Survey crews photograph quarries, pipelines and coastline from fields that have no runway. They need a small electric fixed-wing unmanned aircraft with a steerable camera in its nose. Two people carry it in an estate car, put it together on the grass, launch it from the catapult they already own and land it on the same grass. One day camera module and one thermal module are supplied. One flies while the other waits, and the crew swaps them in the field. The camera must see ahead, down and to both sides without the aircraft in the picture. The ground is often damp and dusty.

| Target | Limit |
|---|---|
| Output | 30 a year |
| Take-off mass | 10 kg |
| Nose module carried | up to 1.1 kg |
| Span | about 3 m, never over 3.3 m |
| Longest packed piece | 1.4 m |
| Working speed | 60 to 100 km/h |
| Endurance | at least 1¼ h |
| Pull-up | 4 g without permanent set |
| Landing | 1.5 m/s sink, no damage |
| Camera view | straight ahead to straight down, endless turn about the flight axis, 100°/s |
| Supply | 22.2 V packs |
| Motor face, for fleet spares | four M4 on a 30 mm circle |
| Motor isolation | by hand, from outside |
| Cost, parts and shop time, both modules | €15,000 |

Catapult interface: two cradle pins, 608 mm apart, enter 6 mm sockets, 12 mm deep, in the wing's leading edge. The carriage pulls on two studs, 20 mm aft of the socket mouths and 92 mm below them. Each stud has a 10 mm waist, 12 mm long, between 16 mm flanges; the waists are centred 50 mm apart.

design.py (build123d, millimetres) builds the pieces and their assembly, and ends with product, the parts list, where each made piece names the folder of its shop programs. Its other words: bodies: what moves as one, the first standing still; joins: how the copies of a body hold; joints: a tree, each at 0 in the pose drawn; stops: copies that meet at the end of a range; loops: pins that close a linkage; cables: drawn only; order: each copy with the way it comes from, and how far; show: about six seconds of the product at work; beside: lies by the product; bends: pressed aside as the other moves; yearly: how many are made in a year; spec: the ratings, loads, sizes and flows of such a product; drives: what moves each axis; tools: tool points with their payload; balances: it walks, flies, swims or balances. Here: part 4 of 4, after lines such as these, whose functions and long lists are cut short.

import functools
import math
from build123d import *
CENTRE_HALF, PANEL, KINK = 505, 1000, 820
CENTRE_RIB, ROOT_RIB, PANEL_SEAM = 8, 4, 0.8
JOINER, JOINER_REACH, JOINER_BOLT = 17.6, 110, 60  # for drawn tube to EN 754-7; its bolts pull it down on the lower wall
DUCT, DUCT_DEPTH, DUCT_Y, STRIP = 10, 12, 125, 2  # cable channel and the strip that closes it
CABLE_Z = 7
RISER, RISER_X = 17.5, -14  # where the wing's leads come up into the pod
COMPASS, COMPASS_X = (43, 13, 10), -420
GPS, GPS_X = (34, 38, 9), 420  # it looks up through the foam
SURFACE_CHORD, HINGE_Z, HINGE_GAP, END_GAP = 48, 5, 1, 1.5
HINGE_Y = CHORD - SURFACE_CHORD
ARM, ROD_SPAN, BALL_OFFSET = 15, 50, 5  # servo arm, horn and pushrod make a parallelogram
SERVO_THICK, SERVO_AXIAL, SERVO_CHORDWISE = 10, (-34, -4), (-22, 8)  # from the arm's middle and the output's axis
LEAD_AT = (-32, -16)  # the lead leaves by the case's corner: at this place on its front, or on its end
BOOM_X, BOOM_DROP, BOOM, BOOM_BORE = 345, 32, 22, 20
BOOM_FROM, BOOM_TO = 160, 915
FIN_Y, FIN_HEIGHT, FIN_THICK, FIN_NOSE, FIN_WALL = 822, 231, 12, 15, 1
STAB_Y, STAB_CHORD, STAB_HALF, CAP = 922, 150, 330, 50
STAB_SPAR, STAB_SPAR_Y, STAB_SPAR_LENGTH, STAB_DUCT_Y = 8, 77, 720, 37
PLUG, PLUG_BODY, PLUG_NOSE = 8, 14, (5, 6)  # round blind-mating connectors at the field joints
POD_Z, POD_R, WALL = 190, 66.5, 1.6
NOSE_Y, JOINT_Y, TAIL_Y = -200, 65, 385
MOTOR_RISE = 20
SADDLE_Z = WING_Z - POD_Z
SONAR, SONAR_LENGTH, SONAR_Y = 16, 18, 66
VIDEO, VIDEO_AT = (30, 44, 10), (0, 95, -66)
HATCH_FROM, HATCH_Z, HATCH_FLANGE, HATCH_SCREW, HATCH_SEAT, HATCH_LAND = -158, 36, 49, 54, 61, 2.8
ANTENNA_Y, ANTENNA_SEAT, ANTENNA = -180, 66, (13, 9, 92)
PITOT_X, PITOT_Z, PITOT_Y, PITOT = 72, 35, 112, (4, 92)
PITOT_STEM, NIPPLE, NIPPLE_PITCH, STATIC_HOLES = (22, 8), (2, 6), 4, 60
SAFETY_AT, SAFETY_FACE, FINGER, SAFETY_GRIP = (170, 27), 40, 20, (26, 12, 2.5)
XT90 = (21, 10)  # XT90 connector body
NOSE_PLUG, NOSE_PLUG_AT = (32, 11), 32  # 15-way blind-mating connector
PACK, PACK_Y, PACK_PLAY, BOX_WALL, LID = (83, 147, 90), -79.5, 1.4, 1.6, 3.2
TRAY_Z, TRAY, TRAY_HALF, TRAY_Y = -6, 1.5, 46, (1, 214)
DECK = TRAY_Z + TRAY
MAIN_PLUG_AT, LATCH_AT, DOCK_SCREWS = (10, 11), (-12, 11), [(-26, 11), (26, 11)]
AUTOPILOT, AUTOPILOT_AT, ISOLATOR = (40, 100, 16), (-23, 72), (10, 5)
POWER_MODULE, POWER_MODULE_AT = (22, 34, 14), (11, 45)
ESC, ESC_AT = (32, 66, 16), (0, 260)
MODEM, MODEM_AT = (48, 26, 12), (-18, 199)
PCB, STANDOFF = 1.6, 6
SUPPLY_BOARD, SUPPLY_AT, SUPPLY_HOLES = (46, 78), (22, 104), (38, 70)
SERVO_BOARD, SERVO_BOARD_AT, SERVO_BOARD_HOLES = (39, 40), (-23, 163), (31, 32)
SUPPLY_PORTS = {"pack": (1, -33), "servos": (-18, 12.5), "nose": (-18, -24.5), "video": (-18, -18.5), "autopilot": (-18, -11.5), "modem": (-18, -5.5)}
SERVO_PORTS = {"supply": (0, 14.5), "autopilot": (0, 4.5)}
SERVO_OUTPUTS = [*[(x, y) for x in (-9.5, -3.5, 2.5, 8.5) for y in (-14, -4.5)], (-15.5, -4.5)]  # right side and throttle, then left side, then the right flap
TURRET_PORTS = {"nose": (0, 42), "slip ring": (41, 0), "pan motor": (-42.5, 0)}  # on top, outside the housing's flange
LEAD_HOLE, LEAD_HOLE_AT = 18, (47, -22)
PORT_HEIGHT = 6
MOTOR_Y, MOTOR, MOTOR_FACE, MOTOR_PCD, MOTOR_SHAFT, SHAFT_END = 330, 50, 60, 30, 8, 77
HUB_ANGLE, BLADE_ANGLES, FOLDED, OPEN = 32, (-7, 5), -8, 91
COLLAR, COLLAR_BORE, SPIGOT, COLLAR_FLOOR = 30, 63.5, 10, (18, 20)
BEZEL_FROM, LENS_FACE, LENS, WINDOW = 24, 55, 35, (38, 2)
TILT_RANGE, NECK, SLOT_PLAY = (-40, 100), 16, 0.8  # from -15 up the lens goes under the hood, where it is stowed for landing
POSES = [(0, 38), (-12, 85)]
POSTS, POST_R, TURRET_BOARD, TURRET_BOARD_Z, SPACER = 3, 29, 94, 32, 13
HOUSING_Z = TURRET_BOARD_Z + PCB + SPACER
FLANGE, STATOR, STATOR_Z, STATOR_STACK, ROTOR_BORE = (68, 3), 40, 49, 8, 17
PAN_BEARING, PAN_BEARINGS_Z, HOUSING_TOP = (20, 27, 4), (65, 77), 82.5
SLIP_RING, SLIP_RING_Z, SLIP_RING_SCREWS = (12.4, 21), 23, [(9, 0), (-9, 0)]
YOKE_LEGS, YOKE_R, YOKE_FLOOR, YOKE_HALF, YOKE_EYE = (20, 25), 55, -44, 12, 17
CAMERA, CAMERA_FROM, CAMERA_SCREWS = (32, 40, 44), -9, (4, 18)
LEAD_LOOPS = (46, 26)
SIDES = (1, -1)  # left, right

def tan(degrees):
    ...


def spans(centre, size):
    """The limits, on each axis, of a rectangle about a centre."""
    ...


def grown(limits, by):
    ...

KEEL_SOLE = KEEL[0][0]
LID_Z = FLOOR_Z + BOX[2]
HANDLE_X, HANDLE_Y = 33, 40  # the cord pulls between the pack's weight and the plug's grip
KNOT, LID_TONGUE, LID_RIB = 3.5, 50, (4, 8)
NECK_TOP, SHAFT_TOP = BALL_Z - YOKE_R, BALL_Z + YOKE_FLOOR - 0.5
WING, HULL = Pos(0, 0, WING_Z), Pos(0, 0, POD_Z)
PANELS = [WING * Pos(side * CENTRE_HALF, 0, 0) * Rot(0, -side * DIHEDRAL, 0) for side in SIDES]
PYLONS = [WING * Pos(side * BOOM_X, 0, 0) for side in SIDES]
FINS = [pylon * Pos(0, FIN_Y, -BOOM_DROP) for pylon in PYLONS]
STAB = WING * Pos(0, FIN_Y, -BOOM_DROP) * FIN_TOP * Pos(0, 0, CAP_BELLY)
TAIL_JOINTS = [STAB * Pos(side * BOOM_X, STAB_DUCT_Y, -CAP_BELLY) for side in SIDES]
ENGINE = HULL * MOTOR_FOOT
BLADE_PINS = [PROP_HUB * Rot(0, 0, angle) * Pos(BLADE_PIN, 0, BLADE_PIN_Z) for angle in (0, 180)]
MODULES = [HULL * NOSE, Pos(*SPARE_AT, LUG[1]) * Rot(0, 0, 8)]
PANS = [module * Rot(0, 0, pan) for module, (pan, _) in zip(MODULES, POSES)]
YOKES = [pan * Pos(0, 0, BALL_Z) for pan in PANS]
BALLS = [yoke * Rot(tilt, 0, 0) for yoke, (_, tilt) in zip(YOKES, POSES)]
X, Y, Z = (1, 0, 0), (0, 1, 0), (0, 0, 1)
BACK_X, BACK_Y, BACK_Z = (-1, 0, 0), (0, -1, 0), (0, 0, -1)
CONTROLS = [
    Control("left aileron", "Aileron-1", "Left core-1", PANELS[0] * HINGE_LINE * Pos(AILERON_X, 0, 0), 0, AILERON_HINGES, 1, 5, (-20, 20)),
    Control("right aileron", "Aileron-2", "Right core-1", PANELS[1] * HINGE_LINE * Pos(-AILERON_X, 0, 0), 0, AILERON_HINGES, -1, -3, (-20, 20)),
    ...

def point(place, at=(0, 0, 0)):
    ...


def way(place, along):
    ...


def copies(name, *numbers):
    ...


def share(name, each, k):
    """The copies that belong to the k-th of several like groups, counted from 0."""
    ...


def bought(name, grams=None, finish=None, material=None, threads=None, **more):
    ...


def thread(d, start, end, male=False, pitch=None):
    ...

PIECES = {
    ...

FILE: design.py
    "Night camera": bought("thermal camera 640 x 512 with 25 mm lens, 12 V 0.15 A", 125, "black plastic", "aluminium", [thread(2, (0, CAMERA[1] / 2, z), (0, CAMERA[1] / 2 - 4.5, z)) for z in CAMERA_SCREWS]),
    "Day window": bought("coated optical window 38 x 2", 5.7, "clear", "glass"),
    "Night window": bought("germanium window 50 x 30 x 2", 15, "#33362c paint", "germanium"),  # its finish is a dark anti-reflection coat
    "Hex spacer": bought("hexagon standoff M3 x 13, male-female", 2.4, "nickel", "brass", [thread(3, (0, 0, 0), (0, 0, -6), True), thread(3, (0, 0, SPACER), (0, 0, SPACER - 7))]),
    **{name: bought(size) for size, names in {
        "ISO4762 M2x6": ["Camera screw", "Servo screw"], "ISO4762 M2x8": ["Link screw"], "ISO4762 M3x12": ["Spinner screw"], "ISO4762 M3x20": ["Hub screw"],
        "ISO4762 M4x8": ["Motor screw"], "ISO4762 M4x16": ["Shell screw"], "ISO4762 M4x20": ["Clamp screw"], "ISO4762 M5x25": ["Wing bolt"], "ISO10642 M3x10": ["Lock screw"], "ISO10642 M3x8": ["Boom screw"],
        "ISO7380 M2.5x8": ["Stator screw", "Bell screw"], "ISO7380 M3x6": ["Board screw", "Unit screw"], "ISO7380 M3x8": ["Hatch screw", "Firewall screw", "Housing screw", "Cup screw", "Yoke screw"],
        "ISO7380 M3x18": ["Stabilizer screw"], "ISO7380 M4x12": ["Joiner bolt"], "ISO4032 M2": ["Link nut"], "ISO10511 M3": ["Blade nut"], "ISO10511 M4": ["Clamp nut"],
        "TAPPING 2.2x6.5": ["Cover screw", "Slip ring screw"], "TAPPING 2.2x9.5": ["Bezel screw", "Lid screw", "Sleeve screw", "Cowl screw"],
        "TAPPING 2.9x9.5": ["Dock screw", "Tray screw"],
        "INSERT M2x3": ["Servo insert"], "INSERT M3x5": ["Bung insert", "Fin insert", "Frame insert", "Hatch insert", "Lock insert", "Post insert"], "INSERT M4x6": ["Dock insert"], "INSERT M4x8": ["Shell insert"], "INSERT M5x8": ["Wing insert"],
        "ISO2338 6x20": ["Wing dowel", "Tilt pin"], "ROD M2x35": ["Pushrod"], "ROD M5x60": ["Launch rod"], "STANDOFF M3x8": ["Standoff"],
    }.items() for name in names},
}
for name, piece in PIECES.items():
    if "folder" in piece:
        piece["folder"] = piece["folder"] or name.lower().replace(" ", "_")

BODIES, JOINS, JOINTS, LOOPS, DRIVES, STOPS, BENDS = {"airframe": []}, [], [], [], [], [], []


# Screws in metal threads are set with threadlocker. Plugs and sockets are glued in while mated, so that they line up.
def join(how, base, *others):
    JOINS.extend([other, base, how] for other in others)


def hinge(name, on, place, along, limits=None, **more):
    JOINTS.append({"name": name, "type": "hinge", "on": on, "moves": name, "at": point(place), "axis": way(place, along), **({"range": limits} if limits else {}), **more})


def put(names, along=None, travel=30, place=Location()):
    step = {"put": [names] if isinstance(names, str) else names}
    return {**step, "from": way(place, along), "travel": travel} if along else step


def group(name, steps, along, travel, place=Location()):
    return [{"group": name, "steps": steps}, put("@" + name, along, travel, place)]


def fit_control(k):
    """Lists the k-th control surface's bodies, joints and drive, and gives the steps that fit it."""
    c, n = CONTROLS[k], k + 1
    first = sum(len(other.forks) for other in CONTROLS[:k])
    forks, tongues = [copies(name, *range(first + 1, first + len(c.forks) + 1)) for name in ("Hinge fork", "Hinge tongue")]
    eyes, nuts, balls, screws = [share("Link " + name, 2, k) for name in ("eye", "nut", "ball", "screw")]
    BODIES[c.name] = [c.copy, f"Horn-{n}", *tongues, balls[1], screws[1]]
    BODIES[c.name + " arm"] = [f"Servo arm-{n}", balls[0], screws[0]]
    BODIES[c.name + " rod"] = [f"Pushrod-{n}", *eyes, *nuts]
    hinge(c.name, "airframe", c.forks[0], X, c.range)
    hinge(c.name + " arm", "airframe", c.output, X)
    hinge(c.name + " rod", c.name + " arm", c.pivots[0], X)  # both ends are ball links, which move in one plane
    LOOPS.append({"between": [c.name + " rod", c.name], "at": point(c.pivots[1]), "axis": way(c.line, X)})
    DRIVES.append({"joint": c.name, "by": [f"Servo-{n}", f"Servo arm-{n}"], "rated": 0.4, "peak": 0.75, "speed": 375})
    frame = f"{'Servo' if c.side > 0 else 'Mirrored servo'} frame-{sum(other.side == c.side for other in CONTROLS[:n])}"
    join("glue", c.host, frame, *forks)
    join("press", frame, *share("Servo insert", 2, k))
    join("glue", c.copy, f"Horn-{n}", *tongues)
    surface = [put(c.copy), put(f"Horn-{n}", BACK_Z, 20, c.surface), *[put(list(pair), BACK_Y, 30, c.tongues[0]) for pair in zip(forks, tongues)]]
    link = [put(f"Pushrod-{n}"), *[put(names, end, 15, c.line) for end, nut, eye, ball in zip((BACK_Y, Y), nuts, eyes, balls) for names in (nut, [eye, ball])]]
    return [
        *group(c.name + " frame", [put(frame), put(share("Servo insert", 2, k), BACK_Z, 15, c.line)], BACK_Z, 15, c.line),
        put([f"Servo-{n}", f"Servo arm-{n}"], BACK_Z, 15, c.line),
        put(share("Servo screw", 2, k), BACK_Z, 15, c.line),
        put(f"Servo cover-{n}", BACK_Z, 20, c.line),
        put(share("Cover screw", 2, k), BACK_Z, 10, c.line),
        *group(c.name, surface, Y, 20, c.line),
        *group(c.name + " link", link, (c.side, 0, 0), 15, c.line),
        put(screws, (c.side, 0, 0), 12, c.line),
    ]


def fit_module(k, kind, label):
    """Lists a nose module's bodies, joints and drives, and gives the steps that build it."""
    base, fork, ball = MODULES[k], YOKES[k], BALLS[k]
    one = lambda name: f"{name}-{k + 1}"
    own = lambda name: f"{kind} {name}-1"
    many = lambda name, each: share(name, each, k)
    inner, outer, weights = many("Pan bearing inner", 2), many("Pan bearing outer", 2), many("Balance weight", 2)
    pan, tilt = label + " pan", label + " tilt"
    BODIES[pan] = [*map(one, ("Pan shaft", "Pan rotor", "Bearing spacer", "Clip ring", "Circlip", "Shaft grommet", "Encoder magnet", "Slip ring rotor", "Yoke", "Yoke screw", "Tilt stator", "Tilt bearing outer")), *inner, *many("Stator screw", 4)]
    BODIES[pan] += [own("cup"), own("sleeve"), *many("Cup screw", 3), *many("Sleeve screw", 2)]
    BODIES[tilt] = [*map(one, ("Tilt bell", "Tilt bearing inner", "Tilt pin", "Gyro")), *map(own, ("motor shell", "pivot shell", "brush", "bezel", "window", "camera")), *weights, *many("Bell screw", 3), *many("Bezel screw", 4), *many("Camera screw", 2)]
    hinge(pan, "airframe", base * Pos(0, 0, PAN_BEARINGS_Z[1]), Z)
    hinge(tilt, pan, fork, X, [limit - POSES[k][1] for limit in TILT_RANGE])
    DRIVES.append({"joint": pan, "by": [one("Pan stator"), one("Pan rotor")], "rated": 0.1, "peak": 0.2, "speed": 120})
    DRIVES.append({"joint": tilt, "by": [one("Tilt stator"), one("Tilt bell")], "rated": 0.08, "peak": 0.15, "speed": 120})
    join("press", own("collar"), *many("Post insert", POSTS))
    join("press", one("Pan shaft"), one("Shaft grommet"))
    join("press", one("Tilt pin"), one("Tilt bearing inner"))
    join("glue", own("collar"), one("Nose plug"))
    join("glue", one("Pan housing"), one("Pan stator"), *outer)
    join("glue", one("Pan shaft"), *map(one, ("Pan rotor", "Encoder magnet", "Slip ring rotor")), *inner)  # the slip ring's rotor with silicone, which peels for service
    join("glue", one("Yoke"), one("Tilt bearing outer"))
    join("glue", own("motor shell"), weights[0], own("brush"))
    join("glue", own("pivot shell"), one("Tilt pin"), weights[1])
    join("glue", own("bezel"), own("window"))
    join("glue", own("camera"), one("Gyro"))
    BENDS.append([own("brush"), one("Pan shaft")])
    pan_drive = [
        put(one("Pan housing")),
        put([outer[1], inner[1]], BACK_Z, 40, base),
        put(one("Bearing spacer"), BACK_Z, 40, base),
        put([outer[0], inner[0]], BACK_Z, 30, base),
        put(one("Pan shaft"), Z, 50, base),
        put(one("Clip ring"), BACK_Z, 35, base),
        put(one("Circlip"), BACK_Z, 35, base),
        put([one("Pan stator"), one("Pan rotor")], BACK_Z, 35, base),
        put(one("Encoder magnet"), BACK_Z, 10, base),
        put(one("Shaft grommet"), Z, 10, base),
    ]
    optics = [put(own("bezel")), put(own("window"), BACK_Z, 60, ball), put(own("camera"), BACK_Z, 55, ball), put(many("Camera screw", 2), Y, 10, ball), put(one("Gyro"), BACK_Z, 10, ball)]
    camera_ball = [
        put(one("Yoke")),
        put([one("Tilt bearing outer"), one("Tilt bearing inner")], BACK_X, 10, fork),
        put([one("Tilt stator"), one("Tilt bell")], X, 10, fork),
        put(many("Stator screw", 4), BACK_X, 12, fork),
        *group(label + " drive", [put(own("motor shell")), put([weights[0], own("brush")], BACK_X, 50, ball)], X, 50, ball),
        put(many("Bell screw", 3), X, 25, ball),
        *group(label + " pivot", [put(own("pivot shell")), put([one("Tilt pin"), weights[1]], X, 50, ball)], BACK_X, 50, ball),
        *group(label + " optics", optics, Z, 45, ball),
        put(many("Bezel screw", 4)[:2], X, 20, ball),
        put(many("Bezel screw", 4)[2:], BACK_X, 20, ball),
    ]
    return [
        put(own("collar")),
        put(many("Post insert", POSTS), Z, 10, base),
        put(one("Nose plug"), BACK_Z, 30, base),
        put([one("Slip ring"), one("Slip ring rotor")], Z, 25, base),
        put(many("Slip ring screw", 2), Z, 30, base),
        put(one("Turret board"), Z, 20, base),
        put(many("Hex spacer", POSTS), Z, 10, base),
        *group(pan, pan_drive, Z, 20, base),
        put(many("Housing screw", POSTS), Z, 40, base),
        put(own("cup"), Z, 35, base),
        put(many("Cup screw", 3), Z, 60, base),
        *group(tilt, camera_ball, Z, 70, base),
        put(one("Yoke screw"), Y, 65, fork),
        put(own("sleeve"), Z, 190, base),
        *[put(screw, (side, 0, 0), 12, fork) for side, screw in zip(SIDES, many("Sleeve screw", 2))],
    ]


def fit_panel(k, hand):
    side, place, n, core = SIDES[k], PANELS[k], k + 1, f"{hand} core-1"
    join("glue", core, f"Panel spar-{n}", f"Tip spar-{n}", f"Root rib-{n}", f"Panel strip-{n}", f"Tip strip-{n}")
    join("glue", f"Panel spar-{n}", f"Tip spar-{n}", f"Spar packing-{n}")
    join("glue", f"Spar packing-{n}", f"Tip spar-{n}")
    join("glue", f"Root rib-{n}", f"Panel spar-{n}", f"Wing dowel-{n}", f"Field plug-{n}")
    inboard = (-side, 0, 0)
    tip = [put(f"Tip spar-{n}"), put(f"Spar packing-{n}", Z, 15, place)]
    spar = [put(f"Panel spar-{n}"), *group(hand + " tip", tip, (side, 0, 0), 70, place)]
    steps = [
        put(core),
        put(f"Root rib-{n}", inboard, 10, place),
        *group(hand + " spar", spar, BACK_Z, 25, place),
        put([f"Wing dowel-{n}", f"Field plug-{n}"], inboard, 25, place),
        put([f"Panel strip-{n}", f"Tip strip-{n}"], BACK_Z, 10, place),
        *fit_control(k),
    ]
    return [
        put(f"Joiner-{n}", (side, 0, 0), JOINER_REACH + 10),
        put(f"Joiner bolt-{n}", BACK_Z, 15),
        *group(hand + " panel", steps, (side, 0, 0), JOINER_REACH + 10, place),
        put(f"Joiner bolt-{n + 2}", BACK_Z, 15, place),
    ]


def fit_boom(k, hand):
    n, fin, saddle = k + 1, f"{hand} fin-1", f"Pylon-{k + 1}"
    join("press", saddle, *share("Wing insert", 2, k))
    join("press", fin, *share("Fin insert", 2, k))
    join("press", f"Boom bung-{n}", f"Bung insert-{n}")
    join("glue", saddle, f"Skid-{n}", f"Field socket-{n + 2}")
    join("glue", f"Boom-{n}", f"Boom bung-{n}", fin)
    join("glue", f"Boom bung-{n}", f"Field plug-{n + 2}")
    join("clamp", saddle, f"Boom-{n}")
    leg = [put(saddle), put(share("Wing insert", 2, k), Z, 12), put(f"Skid-{n}", BACK_Z, 30), put(f"Field socket-{n + 2}", Y, 100)]
    tail = [put(fin), put(share("Fin insert", 2, k), Z, 10, STAB), put(f"Boom-{n}", BACK_Y, 105), put(f"Boom bung-{n}", BACK_Y, 20), put(f"Bung insert-{n}", X, 10), put(f"Field plug-{n + 2}", BACK_Y, 18), *fit_control(6 + k)]
    join("glue", fin, f"Field socket-{n + 4}")
    tail.append(put(f"Field socket-{n + 4}", Z, 20, STAB))
    return [
        *group(hand + " pylon", leg, BACK_Z, 20),
        put(share("Wing bolt", 2, k), Z, 45),
        *group(hand + " boom", tail, Y, 90),
    ]


WING_RIBS = [*share("Boom rib", 2, 0), *share("Pod rib", 2, 0)]
join("glue", "Centre core-1", "Centre spar-1", "Left centre rib-1", "Right centre rib-1", "Magnetometer-1", "Navigation receiver-1", *WING_RIBS, *share("Inner strip", 2, 0), *share("Outer strip", 2, 0))
join("glue", "Centre spar-1", *WING_RIBS)
join("glue", "Left centre rib-1", "Centre spar-1", "Field socket-1")
join("glue", "Right centre rib-1", "Centre spar-1", "Field socket-2")
join("glue", "Stabilizer core-1", "Stabilizer spar-1", *share("Stabilizer strip", 2, 0), "Left cap-1", "Right cap-1")
join("glue", "Stabilizer spar-1", "Left cap-1", "Right cap-1")
join("glue", "Left cap-1", "Tail plug-1")
join("glue", "Right cap-1", "Tail plug-2")
join("press", "Front shell-1", *copies("Wing insert", 5, 7), *share("Lock insert", 2, 0))
join("press", "Rear shell-1", *copies("Wing insert", 6, 8), *share("Hatch insert", 3, 0), *share("Shell insert", 4, 0), *share("Frame insert", 4, 0))
join("glue", "Front shell-1", "Nose socket-1", "Antenna jack-1")
join("glue", "Rear shell-1", "Scoop-1", "Scoop-2", "Pitot tube-1", "Safety socket-1")
join("press", "Safety socket-1", "Safety plug-1")
join("glue", "Belly-1", "Belly pad-1", "Belly pad-2", "Height sensor-1", "Video transmitter-1")
for n in (1, 2):
    join("glue", f"Belly pad-{n}", f"Belly shoe-{n}")
join("press", "Tray-1", *share("Standoff", 8, 0))
join("glue", "Tray-1", *share("Isolator", 4, 0))
join("glue", "Autopilot-1", *share("Isolator", 4, 0))
join("press", "Battery dock-1", "Dock insert-1")
join("glue", "Battery dock-1", "Battery socket-1")
join("glue", "Battery lid-1", "Battery plug-1", "Battery pad-1")

BODIES["propeller"] = ["Motor bell-1", "Hub-1", "Spinner-1", "Spinner screw-1", *[copy for name in ("Hub screw", "Blade screw", "Blade nut") for copy in share(name, 2, 0)]]
hinge("propeller", "airframe", ENGINE, Z)
DRIVES.append({"joint": "propeller", "by": ["Motor stator-1", "Motor bell-1"], "rated": 1.2, "peak": 1.8, "speed": 48000})
for n, (pin, angle) in enumerate(zip(BLADE_PINS, BLADE_ANGLES), 1):  # the blades fly open as the motor starts, and the airstream folds them
    BODIES[f"blade {n}"] = [f"Blade-{n}"]
    hinge(f"blade {n}", "propeller", pin, Y, [FOLDED - angle, OPEN - angle], holds_by="load")
    STOPS.extend({"joint": f"blade {n}", "at": limit - angle, "between": [f"Blade-{n}", "Hub-1"]} for limit in (FOLDED, OPEN))

TRAY_STEPS = [
    put("Tray-1"),
    put(share("Standoff", 8, 0), BACK_Z, 12),
    put(["Supply board-1", "Servo board-1", "Power module-1", "Motor controller-1", "Modem-1", "Battery dock-1", *share("Isolator", 4, 0)], Z),
    put([*share("Board screw", 8, 0), "Autopilot-1", "Dock insert-1", "Battery socket-1"], Z),
    put([*share("Unit screw", 6, 0), *share("Dock screw", 2, 0)], BACK_Z, 12),
]
FRONT_STEPS = [
    put("Front shell-1"),
    put(copies("Wing insert", 5, 7), BACK_Z, 12),
    put(["Lock insert-1", "Antenna jack-1"], Z, 15),
    put("Lock insert-2", BACK_Z, 10),
    put("Nose socket-1", BACK_Y, 35),
]
CENTRE_STEPS = [
    put("Centre core-1"),
    *group("spar", [put("Centre spar-1"), *[put(f"{name} rib-{k + 1}", (SIDES[k], 0, 0), CENTRE_HALF) for name in ("Pod", "Boom") for k in (0, 1)]], BACK_Z, 25),
    put(["Magnetometer-1", "Navigation receiver-1"], BACK_Z, 15),
    put([*share("Inner strip", 2, 0), *share("Outer strip", 2, 0)], BACK_Z, 10),
    put("Left centre rib-1", X, 15),
    put("Right centre rib-1", BACK_X, 15),
    *[put(f"Field socket-{k + 1}", (SIDES[k], 0, 0), 20, PANELS[k]) for k in (0, 1)],
    *fit_control(2),
    *fit_control(3),
]
BELLY_STEPS = [
    put("Belly-1"),
    put("Video transmitter-1", Z, 30),
    put(["Height sensor-1", "Belly pad-1", "Belly pad-2"], BACK_Z, 25),
    put(share("Belly shoe", 2, 0), BACK_Z, 25),
    put("Launch rod-1", X, 50),
    put("Launch stud-1", X, 20),
    put("Launch stud-2", BACK_X, 20),
]
STAB_STEPS = [put("Stabilizer core-1"), put(["Stabilizer spar-1", *share("Stabilizer strip", 2, 0)], BACK_Z, 15, STAB), put("Left cap-1", X, 40), put("Right cap-1", BACK_X, 40), put(share("Tail plug", 2, 0), BACK_Z, 20, STAB), *fit_control(4), *fit_control(5)]
BATTERY_STEPS = [put("Battery box-1"), put("Battery-1", Z, 100), *group("lid", [put("Battery lid-1"), put(["Battery plug-1", "Battery pad-1"], BACK_Z, 30)], Z, 35), put(share("Lid screw", 4, 0), Z, 10)]
ORDER = [
    put("Rear shell-1"),
    put(copies("Wing insert", 6, 8), BACK_Z, 12),
    put(share("Hatch insert", 3, 0), Z, 10),
    put(share("Shell insert", 4, 0), BACK_Y, 12),
    put(share("Frame insert", 4, 0), Y, 15),
    *group("tray", TRAY_STEPS, BACK_Y, 250),
    *group("front", FRONT_STEPS, BACK_Y, 80),
    put(share("Shell screw", 4, 0), BACK_Y, 290),
    put(share("Tray screw", 2, 0), Z, 60),
    put(["Safety socket-1", "Scoop-1"], X, 35),
    put("Scoop-2", BACK_X, 20),
    put("Pitot tube-1", X, 40),
    *group("centre wing", CENTRE_STEPS, BACK_Z, 70),
    *group("belly", BELLY_STEPS, BACK_Z, 30),
    put(copies("Wing bolt", 5, 6, 7, 8), BACK_Z, 60),
    *fit_boom(0, "Left"),
    *fit_boom(1, "Right"),
    *group("stabilizer", STAB_STEPS, Z, 30, STAB),
    put(share("Stabilizer screw", 4, 0), Z, 30, STAB),
    put([*share("Boom screw", 2, 0), *share("Clamp screw", 2, 0)], X, 25),  # the booms are locked once the stabilizer has lined the fins up
    put(share("Clamp nut", 2, 0), BACK_X, 10),
    *fit_panel(0, "Left"),
    *fit_panel(1, "Right"),
    *group("day module", fit_module(0, "Day", "turret"), BACK_Y, 30),
    put(["Lock screw-1", "Antenna-1"], Z, 15),
    put("Lock screw-2", BACK_Z, 15),
    *group("battery", BATTERY_STEPS, Z, 130),
    put("Battery screw-1", Z, 35),
    {"put": ["Hatch-1"], "turn": {"at": point(HULL, (0, HATCH_FROM, POD_R)), "axis": list(X), "angle": 12}, "path": [[0, 10, 2], [0, 0, 50]]},
    put("Board cover-1", Z, 30),
    put(share("Hatch screw", 3, 0), Z, 15),
    *group("motor", [put("Firewall-1"), put(["Motor stator-1", "Motor bell-1"], Y, 10), put(share("Motor screw", 4, 0), BACK_Y, 12)], Y, 25),
    put(share("Firewall screw", 4, 0), Y, 90),
    put("Cowl-1", Y, 90),
    *[put(f"Cowl screw-{k + 1}", (SIDES[k], 0, 0), 15) for k in (0, 1)],
    put("Hub-1", Y, 25),
    put(share("Hub screw", 2, 0), Y, 25),
    put("Spinner-1", Y, 40),
    put("Spinner screw-1", Y, 55),
    *[step for n, pin in enumerate(BLADE_PINS, 1) for step in (put(f"Blade-{n}", X, 25, pin), put(f"Blade screw-{n}", Y, 30, pin), put(f"Blade nut-{n}", BACK_Y, 10, pin))],
    put("Safety plug-1", X, 25),
    *group("night module", fit_module(1, "Night", "spare"), Z, 30),
]


# ================================================================ wiring
def cable(d, colour, corners, bodies=("airframe",)):
    """A lead along straight runs, bent to over three diameters' radius; each body after the first carries one more of its last corners."""
    points = [Vector(corner) for corner in corners]
    runs = [(b - a).normalized() for a, b in zip(points, points[1:])]
    owners = [bodies[0]] * (len(points) - len(bodies) + 1) + list(bodies[1:])
    through = [(owners[0], points[0], runs[0])]
    for owner, corner, before, after in zip(owners[1:], points[1:], runs, runs[1:]):
        reach = max(3.05 * d * tan(before.get_angle(after) / 2), 1)
        through += [(owner, corner - before * reach, before), (owner, corner + after * reach, after)]
    through.append((owners[-1], points[-1], runs[-1]))
    return {"d": d, "finish": colour + " rubber", "through": [[body, [round(v, 2) for v in at], [round(v, 4) for v in along]] for body, at, along in through]}


def on(place, *corners):
    return [point(place, corner) for corner in corners]


def port(centre, at):
    """The top of a connector on one of the tray's boards."""
    return centre[0] + at[0], centre[1] + at[1], TRAY_Z + STANDOFF + 2 + PCB + PORT_HEIGHT


def arch(start, end, height):
    """Up from one terminal, across, and down onto another."""
    return on(HULL, start, (*start[:2], height), (*end[:2], height), end)


def riser(start, lane, height):
    """From a terminal, down through the tray into the wing's duct; a lane is its x and y in the riser and its z in the duct."""
    x, y, z = RISER_X + lane[0], DUCT_Y + lane[1], lane[2]
    return arch(start, (x, y, SADDLE_Z + z), height)


def wing_servo(control, lane):
    """From the duct to the servo's case."""
    return on(control.servo, (LEAD_AT[0], DUCT_Y + lane - HINGE_Y + ROD_SPAN, 0), (LEAD_AT[0], SERVO_CHORDWISE[0], 0))


def tail_servo(control):
    return on(control.servo, (SERVO_AXIAL[0], LEAD_AT[1], 0))


def output(n):
    return port(SERVO_BOARD_AT, SERVO_OUTPUTS[n])


def supply(name):
    return port(SUPPLY_AT, SUPPLY_PORTS[name])


def wing_wiring(k):
    """Flap, aileron and tail leads of one side."""
    side, panel, fin, leads = SIDES[k], PANELS[k], FINS[k], []
    aileron, flap, rudder = CONTROLS[k], CONTROLS[2 + k], CONTROLS[6 + k]
    plugs = (6, 5, 4, 7) if side > 0 else (8, 1, 2, 0)
    leads.append(riser(output(plugs[0]), (4 * side, 3.4, HINGE_Z), 22) + wing_servo(flap, 3.4))
    to_socket = [(-side * (PANEL_SEAM + PLUG_BODY + x), DUCT_Y, CABLE_Z) for x in (25, 0)]
    leads.append(riser(output(plugs[1]), (4 * side, 1.1, 9.5), 24.5) + on(WING, (side * 430, DUCT_Y + 1.1, 9.5)) + on(panel, *to_socket))
    leads.append(on(panel, (side * PLUG_BODY, DUCT_Y, CABLE_Z)) + wing_servo(aileron, 0))
    tail = [riser(output(plugs[2]), (1.4 * side, 1.1, HINGE_Z), 27) + on(PYLONS[k], (-side * 1.1, DUCT_Y + 1.1, HINGE_Z), (-side * 1.1, DUCT_Y + 1.1, -BOOM_DROP), (-side * 1.1, BOOM_FROM - PLUG_BODY, -BOOM_DROP))]
    boom_plug = BOOM_FROM + PLUG_BODY - FIN_Y
    tail.append(tail_servo(rudder) + on(fin, (0, 56, 24), (-side * 1.1, 100, 21), (-side * 1.1, 100, 0), (-side * 1.1, boom_plug, 0)))
    (x, y, z), height = ((4, -1.2, 9.5), 29.5) if side > 0 else ((-6.2, 3.35, 8), 19.5)  # the lead of each elevator half shares its side's boom and plug
    tail.append(riser(output(plugs[3]), (x, y, z), height) + on(PYLONS[k], (side * 1.1, DUCT_Y + y, z), (side * 1.1, DUCT_Y + y, -BOOM_DROP), (side * 1.1, BOOM_FROM - PLUG_BODY, -BOOM_DROP)))
    tail.append(on(TAIL_JOINTS[k], (0, 0, -PLUG_BODY), (0, 0, -PLUG_BODY - 5)) + on(fin, (0, 143, 196), (side * 1.1, 103, 36), (side * 1.1, 106, 0), (side * 1.1, boom_plug, 0)))
    tail.append(tail_servo(CONTROLS[4 + k]) + on(STAB, (side * STAB_HALF, STAB_DUCT_Y, 7), (side * (BOOM_X - PLUG / 2), STAB_DUCT_Y, 7)))
    return [cable(SERVO_LEAD, "orange", corners) for corners in leads + tail]


def turret_wiring(k, label):
    base, pan, tilt = MODULES[k], label + " pan", label + " tilt"
    rotor_top = SLIP_RING_Z + SLIP_RING[1] + 7.1
    nose, slip, motor = TURRET_PORTS.values()
    up_shaft = lambda x, y: on(PANS[k], (x, y, rotor_top), (x, y, SHAFT_TOP + 7))
    to_ball = lambda x, y, z: on(BALLS[k], (x, y, -LEAD_LOOPS[k]), (x, y, z))
    top, under_flange = TURRET_BOARD_Z + PCB + PORT_HEIGHT, HOUSING_Z - 4.5
    loop = lambda start, end, z: [(*start, z), (*start, top + 14), (*end, top + 14), (*end, top)]  # slack to plug it in from above
    phase = lambda y: [(-17, y, STATOR_Z - 3.6), (-17, y, under_flange), *loop((-36, y), (motor[0], y), under_flange)]
    return [
        cable(3, "black", on(base, (0, NOSE_PLUG_AT, COLLAR_FLOOR[0]), (0, NOSE_PLUG_AT, 27.5), *loop((-26, 46), nose, 27.5))),
        cable(3, "black", on(base, (0, 0, SLIP_RING_Z), (0, 0, 10), *loop(LEAD_HOLE_AT, slip, 10))),
        *[cable(1, "red", on(base, *phase(y))) for y in (-2, 0, 2)],
        *[cable(0.9, "red", up_shaft(2, y) + on(YOKES[k], (18, y, -28), (18, y, -3.5), (YOKE_LEGS[1], y, -3.5)), [pan]) for y in (-1, 0, 1)],
        cable(1.2, "grey", up_shaft(0, -1.8) + on(YOKES[k], (18, -2.8, -28), (18, -2.8, 0), (YOKE_LEGS[1], -2.8, 0)), [pan]),
        cable(1.5, "black", up_shaft(-1.8, 0) + to_ball(-8, -6, CAMERA_FROM), [pan, tilt, tilt]),
        cable(1.2, "grey", up_shaft(0, 1.8) + to_ball(5, 2, CAMERA_FROM - 4), [pan, tilt, tilt]),
    ]


LEAD, SERVO_LEAD, HEAVY = 1.8, 2.2, 4.5  # a sheathed signal or supply lead; a servo's plus, minus and signal in one sheath; one core of 12 AWG
PILOT_TOP, MODULE_TOP, ESC_TOP, MODEM_TOP = DECK + ISOLATOR[1] + AUTOPILOT[2], DECK + POWER_MODULE[2], DECK + ESC[2], DECK + MODEM[2]
PACK_BACK, MODULE_YS, ESC_YS = PACK_Y + PACK[1] / 2, spans(POWER_MODULE_AT, POWER_MODULE)[1], spans(ESC_AT, ESC)[1]
SAFETY_BACK, NOSE_SOCKET_BACK, NIPPLE_TIP = SAFETY_FACE - 16, NOSE_Y + 14, PITOT_X - PITOT_STEM[0] - NIPPLE[1]
PULSES = port(SERVO_BOARD_AT, SERVO_PORTS["autopilot"])


def past_battery(x, y, side, z):
    """From the nose socket, aft between the battery and the wall."""
    return on(HULL, (x, NOSE_SOCKET_BACK, NOSE_PLUG_AT), (x, y, NOSE_PLUG_AT), (side * 54, y, z), (side * 54, 10, z))


# Rails
#   22.2 V, 55 A, 75 A peak: battery > XT90 > power module (80 A fuse) > safety plug > motor controller, in 12 AWG; the power module also feeds the supply board (5 A fuse)
#   2 x 6 V, 4 A each, independent: supply board > servo board, a 1.5 A fuse for each servo > the four left and the four right servos, 1 A each at stall
#   5 V, 2 A: supply board > autopilot (and through it navigation receiver, magnetometer and height sensor) and modem
#   12 V, 3 A: supply board > video transmitter and nose socket > turret board, which makes its own 3.3 V
# Drives and sensors
#   all nine pulses come from the autopilot's own outputs, by one 10-way lead; the servo board only hands them on
#   propeller: motor controller, three plugged phase leads through the firewall; throttle from output 3 of the servo board; it brakes electrically
#   ailerons, flaps, rudders, elevator halves: outputs 0-2 and 4-8 of the servo board, by the wing's duct, the field plugs, the booms and the fins
#   pan motor and its ring encoder: turret board; tilt motor, its encoder, gyro and camera: turret board, by the slip ring and the hollow shaft
#   navigation receiver, magnetometer, height sensor, current sensor, modem and turret commands: one lead each to the autopilot; total and static pressure: one hose each
# Stop: pulling the safety plug opens the motor controller's plus lead and leaves the avionics on. If the autopilot hangs (watchdog), loses its
# supply or its lead, the pulses end, a pull-down holds the throttle line low, and the motor controller cuts the motor
CABLES = [
    *[cable(HEAVY, colour, on(HULL, (MAIN_PLUG_AT[0] + x, y0, z), (MAIN_PLUG_AT[0] + x, y1, z)))
      for colour, x in (("red", 5), ("black", -5))
      for y0, y1, z in ((PACK_BACK, MAIN_PLUG_AT[1] - XT90[1] / 2, 32), (MAIN_PLUG_AT[1] + XT90[1] / 2, MODULE_YS[0], 4))],
    cable(HEAVY, "red", on(HULL, (10, 50, MODULE_TOP), (10, 50, SAFETY_AT[1]), (10, SAFETY_AT[0] - 5, SAFETY_AT[1]), (SAFETY_BACK, SAFETY_AT[0] - 5, SAFETY_AT[1]))),
    cable(HEAVY, "red", on(HULL, (SAFETY_BACK, SAFETY_AT[0] + 5, SAFETY_AT[1]), (10, SAFETY_AT[0] + 5, SAFETY_AT[1]), (10, 195, SAFETY_AT[1]), (12, 215, 6), (12, ESC_YS[0], 6))),
    cable(HEAVY, "black", on(HULL, (12, MODULE_YS[1], -2), (12, ESC_YS[0], -2))),
    *[cable(3.5, "black", on(HULL, (8 - 5 * k, ESC_YS[1], 7), (8 - 5 * k, ESC_YS[1] + 7, 7), (21, 320, MOTOR_RISE + 4.2 * k), (21, MOTOR_Y, MOTOR_RISE + 4.2 * k))) for k in (-1, 0, 1)],
    cable(2.6, "red", arch((20, 52, MODULE_TOP), supply("pack"), 21)),
    cable(2.6, "red", arch(supply("servos"), port(SERVO_BOARD_AT, SERVO_PORTS["supply"]), 34)),
    cable(LEAD, "red", arch(supply("autopilot"), (-12, 99, PILOT_TOP), 23)),
    cable(LEAD, "red", arch(supply("modem"), (-12, 199, MODEM_TOP), 25)),
    cable(LEAD, "grey", arch((4, 36, MODULE_TOP), (-12, 36, PILOT_TOP), 23)),
    cable(3.5, "grey", on(HULL, (-38, 114, PILOT_TOP), (-38, 114, 38), (-38, 140, 38), (*PULSES[:2], 38), PULSES)),
    cable(LEAD, "grey", arch((-41, 106, PILOT_TOP), (-39, 192, MODEM_TOP), 26)),
    cable(LEAD, "orange", on(HULL, output(3), (*output(3)[:2], 18), (-29, 172, 18), (-13, ESC_YS[0] + 5, 18), (-13, ESC_YS[0] + 5, ESC_TOP))),
    cable(LEAD, "grey", riser((-5.5, 117, PILOT_TOP), (6, 3.3, 8), 23) + on(WING, (BOOM_X + 12, DUCT_Y + 3.3, 8), (BOOM_X + 30, DUCT_Y + 3.3, 5), (GPS_X - 15, DUCT_Y - 2, 5), (GPS_X, DUCT_Y - 2, 5), (GPS_X, DUCT_Y + DUCT / 2, 5))),
    *[cable(3, "clear", on(HULL, (NIPPLE_TIP, y, PITOT_Z), (-7, y, PITOT_Z), (-7, y, PILOT_TOP))) for y in grown((PITOT_Y, PITOT_Y), NIPPLE_PITCH / 2)],
    cable(LEAD, "grey", riser((-24, 110, PILOT_TOP), (-4, -1.2, 9.5), 23) + on(WING, (-BOOM_X - 5, DUCT_Y - 1.2, 9.5), (-BOOM_X - 35, DUCT_Y - 1.2, 5), (COMPASS_X, DUCT_Y - 1.2, 5), (COMPASS_X, DUCT_Y + DUCT / 2, 5))),
    cable(LEAD, "grey", riser((-17, 110, PILOT_TOP), (-1.4, -1.2, -6), 23) + on(HULL, (-13, DUCT_Y - 2, -76), (0, SONAR_Y + 20, -80), (0, SONAR_Y, -110), (0, SONAR_Y, KEEL_SOLE + 1 + SONAR_LENGTH))),
    cable(LEAD, "red", riser(supply("video"), (1.4, -1.2, -19), 39) + on(HULL, (RISER_X + 1.4, VIDEO_AT[1] + VIDEO[1] / 2, SADDLE_Z - 19))),
    cable(2.2, "red", past_battery(8, -172, 1, 14) + on(HULL, (30, 60, 34), (*supply("nose")[:2], 34), supply("nose"))),
    cable(LEAD, "grey", past_battery(-10, -174, -1, 12)[:-1] + on(HULL, (-54, -6, 12), (-34, 10, 9), (-34, AUTOPILOT_AT[1] - AUTOPILOT[1] / 2, 9))),
    cable(LEAD, "black", past_battery(-4, -169, -1, 17) + on(HULL, (-30, 70, 32), (RISER_X - 2.2, DUCT_Y + 6.5, 32), (RISER_X - 2.2, DUCT_Y + 6.5, 10), (RISER_X, DUCT_Y + 6, -30), (RISER_X, DUCT_Y + 3.4, -47), (-8, DUCT_Y + 3.4, -61), (-8, VIDEO_AT[1] + VIDEO[1] / 2, -61))),
    cable(2.5, "black", on(HULL, (0, ANTENNA_Y, ANTENNA_SEAT - 9), (0, ANTENNA_Y, 47), (-54, -166, 23), (-54, 10, 23), (-36, 60, 31), (-34, 204, 31), (-34, 204, MODEM_TOP))),
    cable(3, "white", arch(*[(side * HANDLE_X, PACK_Y + HANDLE_Y, LID_Z + KNOT) for side in SIDES], 57)),  # the battery's handle
    *wing_wiring(0),
    *wing_wiring(1),
    *turret_wiring(0, "turret"),
    *turret_wiring(1, "spare"),
]


product = {
    "name": "Twin-boom survey UAV",
    "yearly": 30,
    "pieces": PIECES,
    "bodies": BODIES,
    "joins": JOINS,
    "joints": JOINTS,
    "loops": LOOPS,
    "stops": STOPS,
    "bends": BENDS,
    "drives": DRIVES,
    "balances": True,
    "beside": ["Night collar-1"],
    "tools": [
        {"on": "Front shell-1", "at": point(MODULES[0]), "payload_kg": 1.1},  # the nose ring carries a module
        {"on": "Day camera-1", "at": point(BALLS[0], (0, 0, LENS_FACE)), "payload_kg": 0},  # the camera is the load itself
    ],
    "cables": CABLES,
    "order": ORDER,  # leads are drawn in with the pieces that they join, and plugged in before the covers go on
    "show": [
        {"move": {"left aileron": -25, "right aileron": 23, "left elevator": 30, "right elevator": 30, "left rudder": 25, "right rudder": -25, "left flap": -25, "right flap": -25}, "seconds": 0.8},
        {"move": {"left aileron": 15, "right aileron": -17, "left elevator": -19, "right elevator": -19, "left rudder": -25, "right rudder": 25}, "seconds": 0.8},
        {"move": {"left aileron": -5, "right aileron": 3, "left elevator": 5, "right elevator": 5, "left rudder": 0, "right rudder": 0, "left flap": 0, "right flap": 0, "blade 1": 97, "blade 2": 85, "propeller": 360}, "seconds": 1},
        {"move": {"propeller": 1800, "turret pan": 70, "turret tilt": 45, "spare pan": 60, "spare tilt": -60}, "seconds": 1.2, "steady": True},
        {"move": {"propeller": 3240, "turret pan": -70, "turret tilt": -30, "left elevator": 12, "right elevator": 12, "spare pan": -40}, "seconds": 1.2, "steady": True},
        {"move": {"propeller": 3960, "turret pan": 0, "turret tilt": 0, "left elevator": 0, "right elevator": 0, "blade 1": 0, "blade 2": 0, "spare pan": 0, "spare tilt": 0, "left aileron": 0, "right aileron": 0}, "seconds": 1.2},
    ],
    "spec": {"grams": 11100, "volts": 22.2, "size": [3000, None, None], "mates": [["Firewall-1", "PCD 30"]]},  # the limits: 10 kg at take-off, and 1.1 kg for the spare module
}
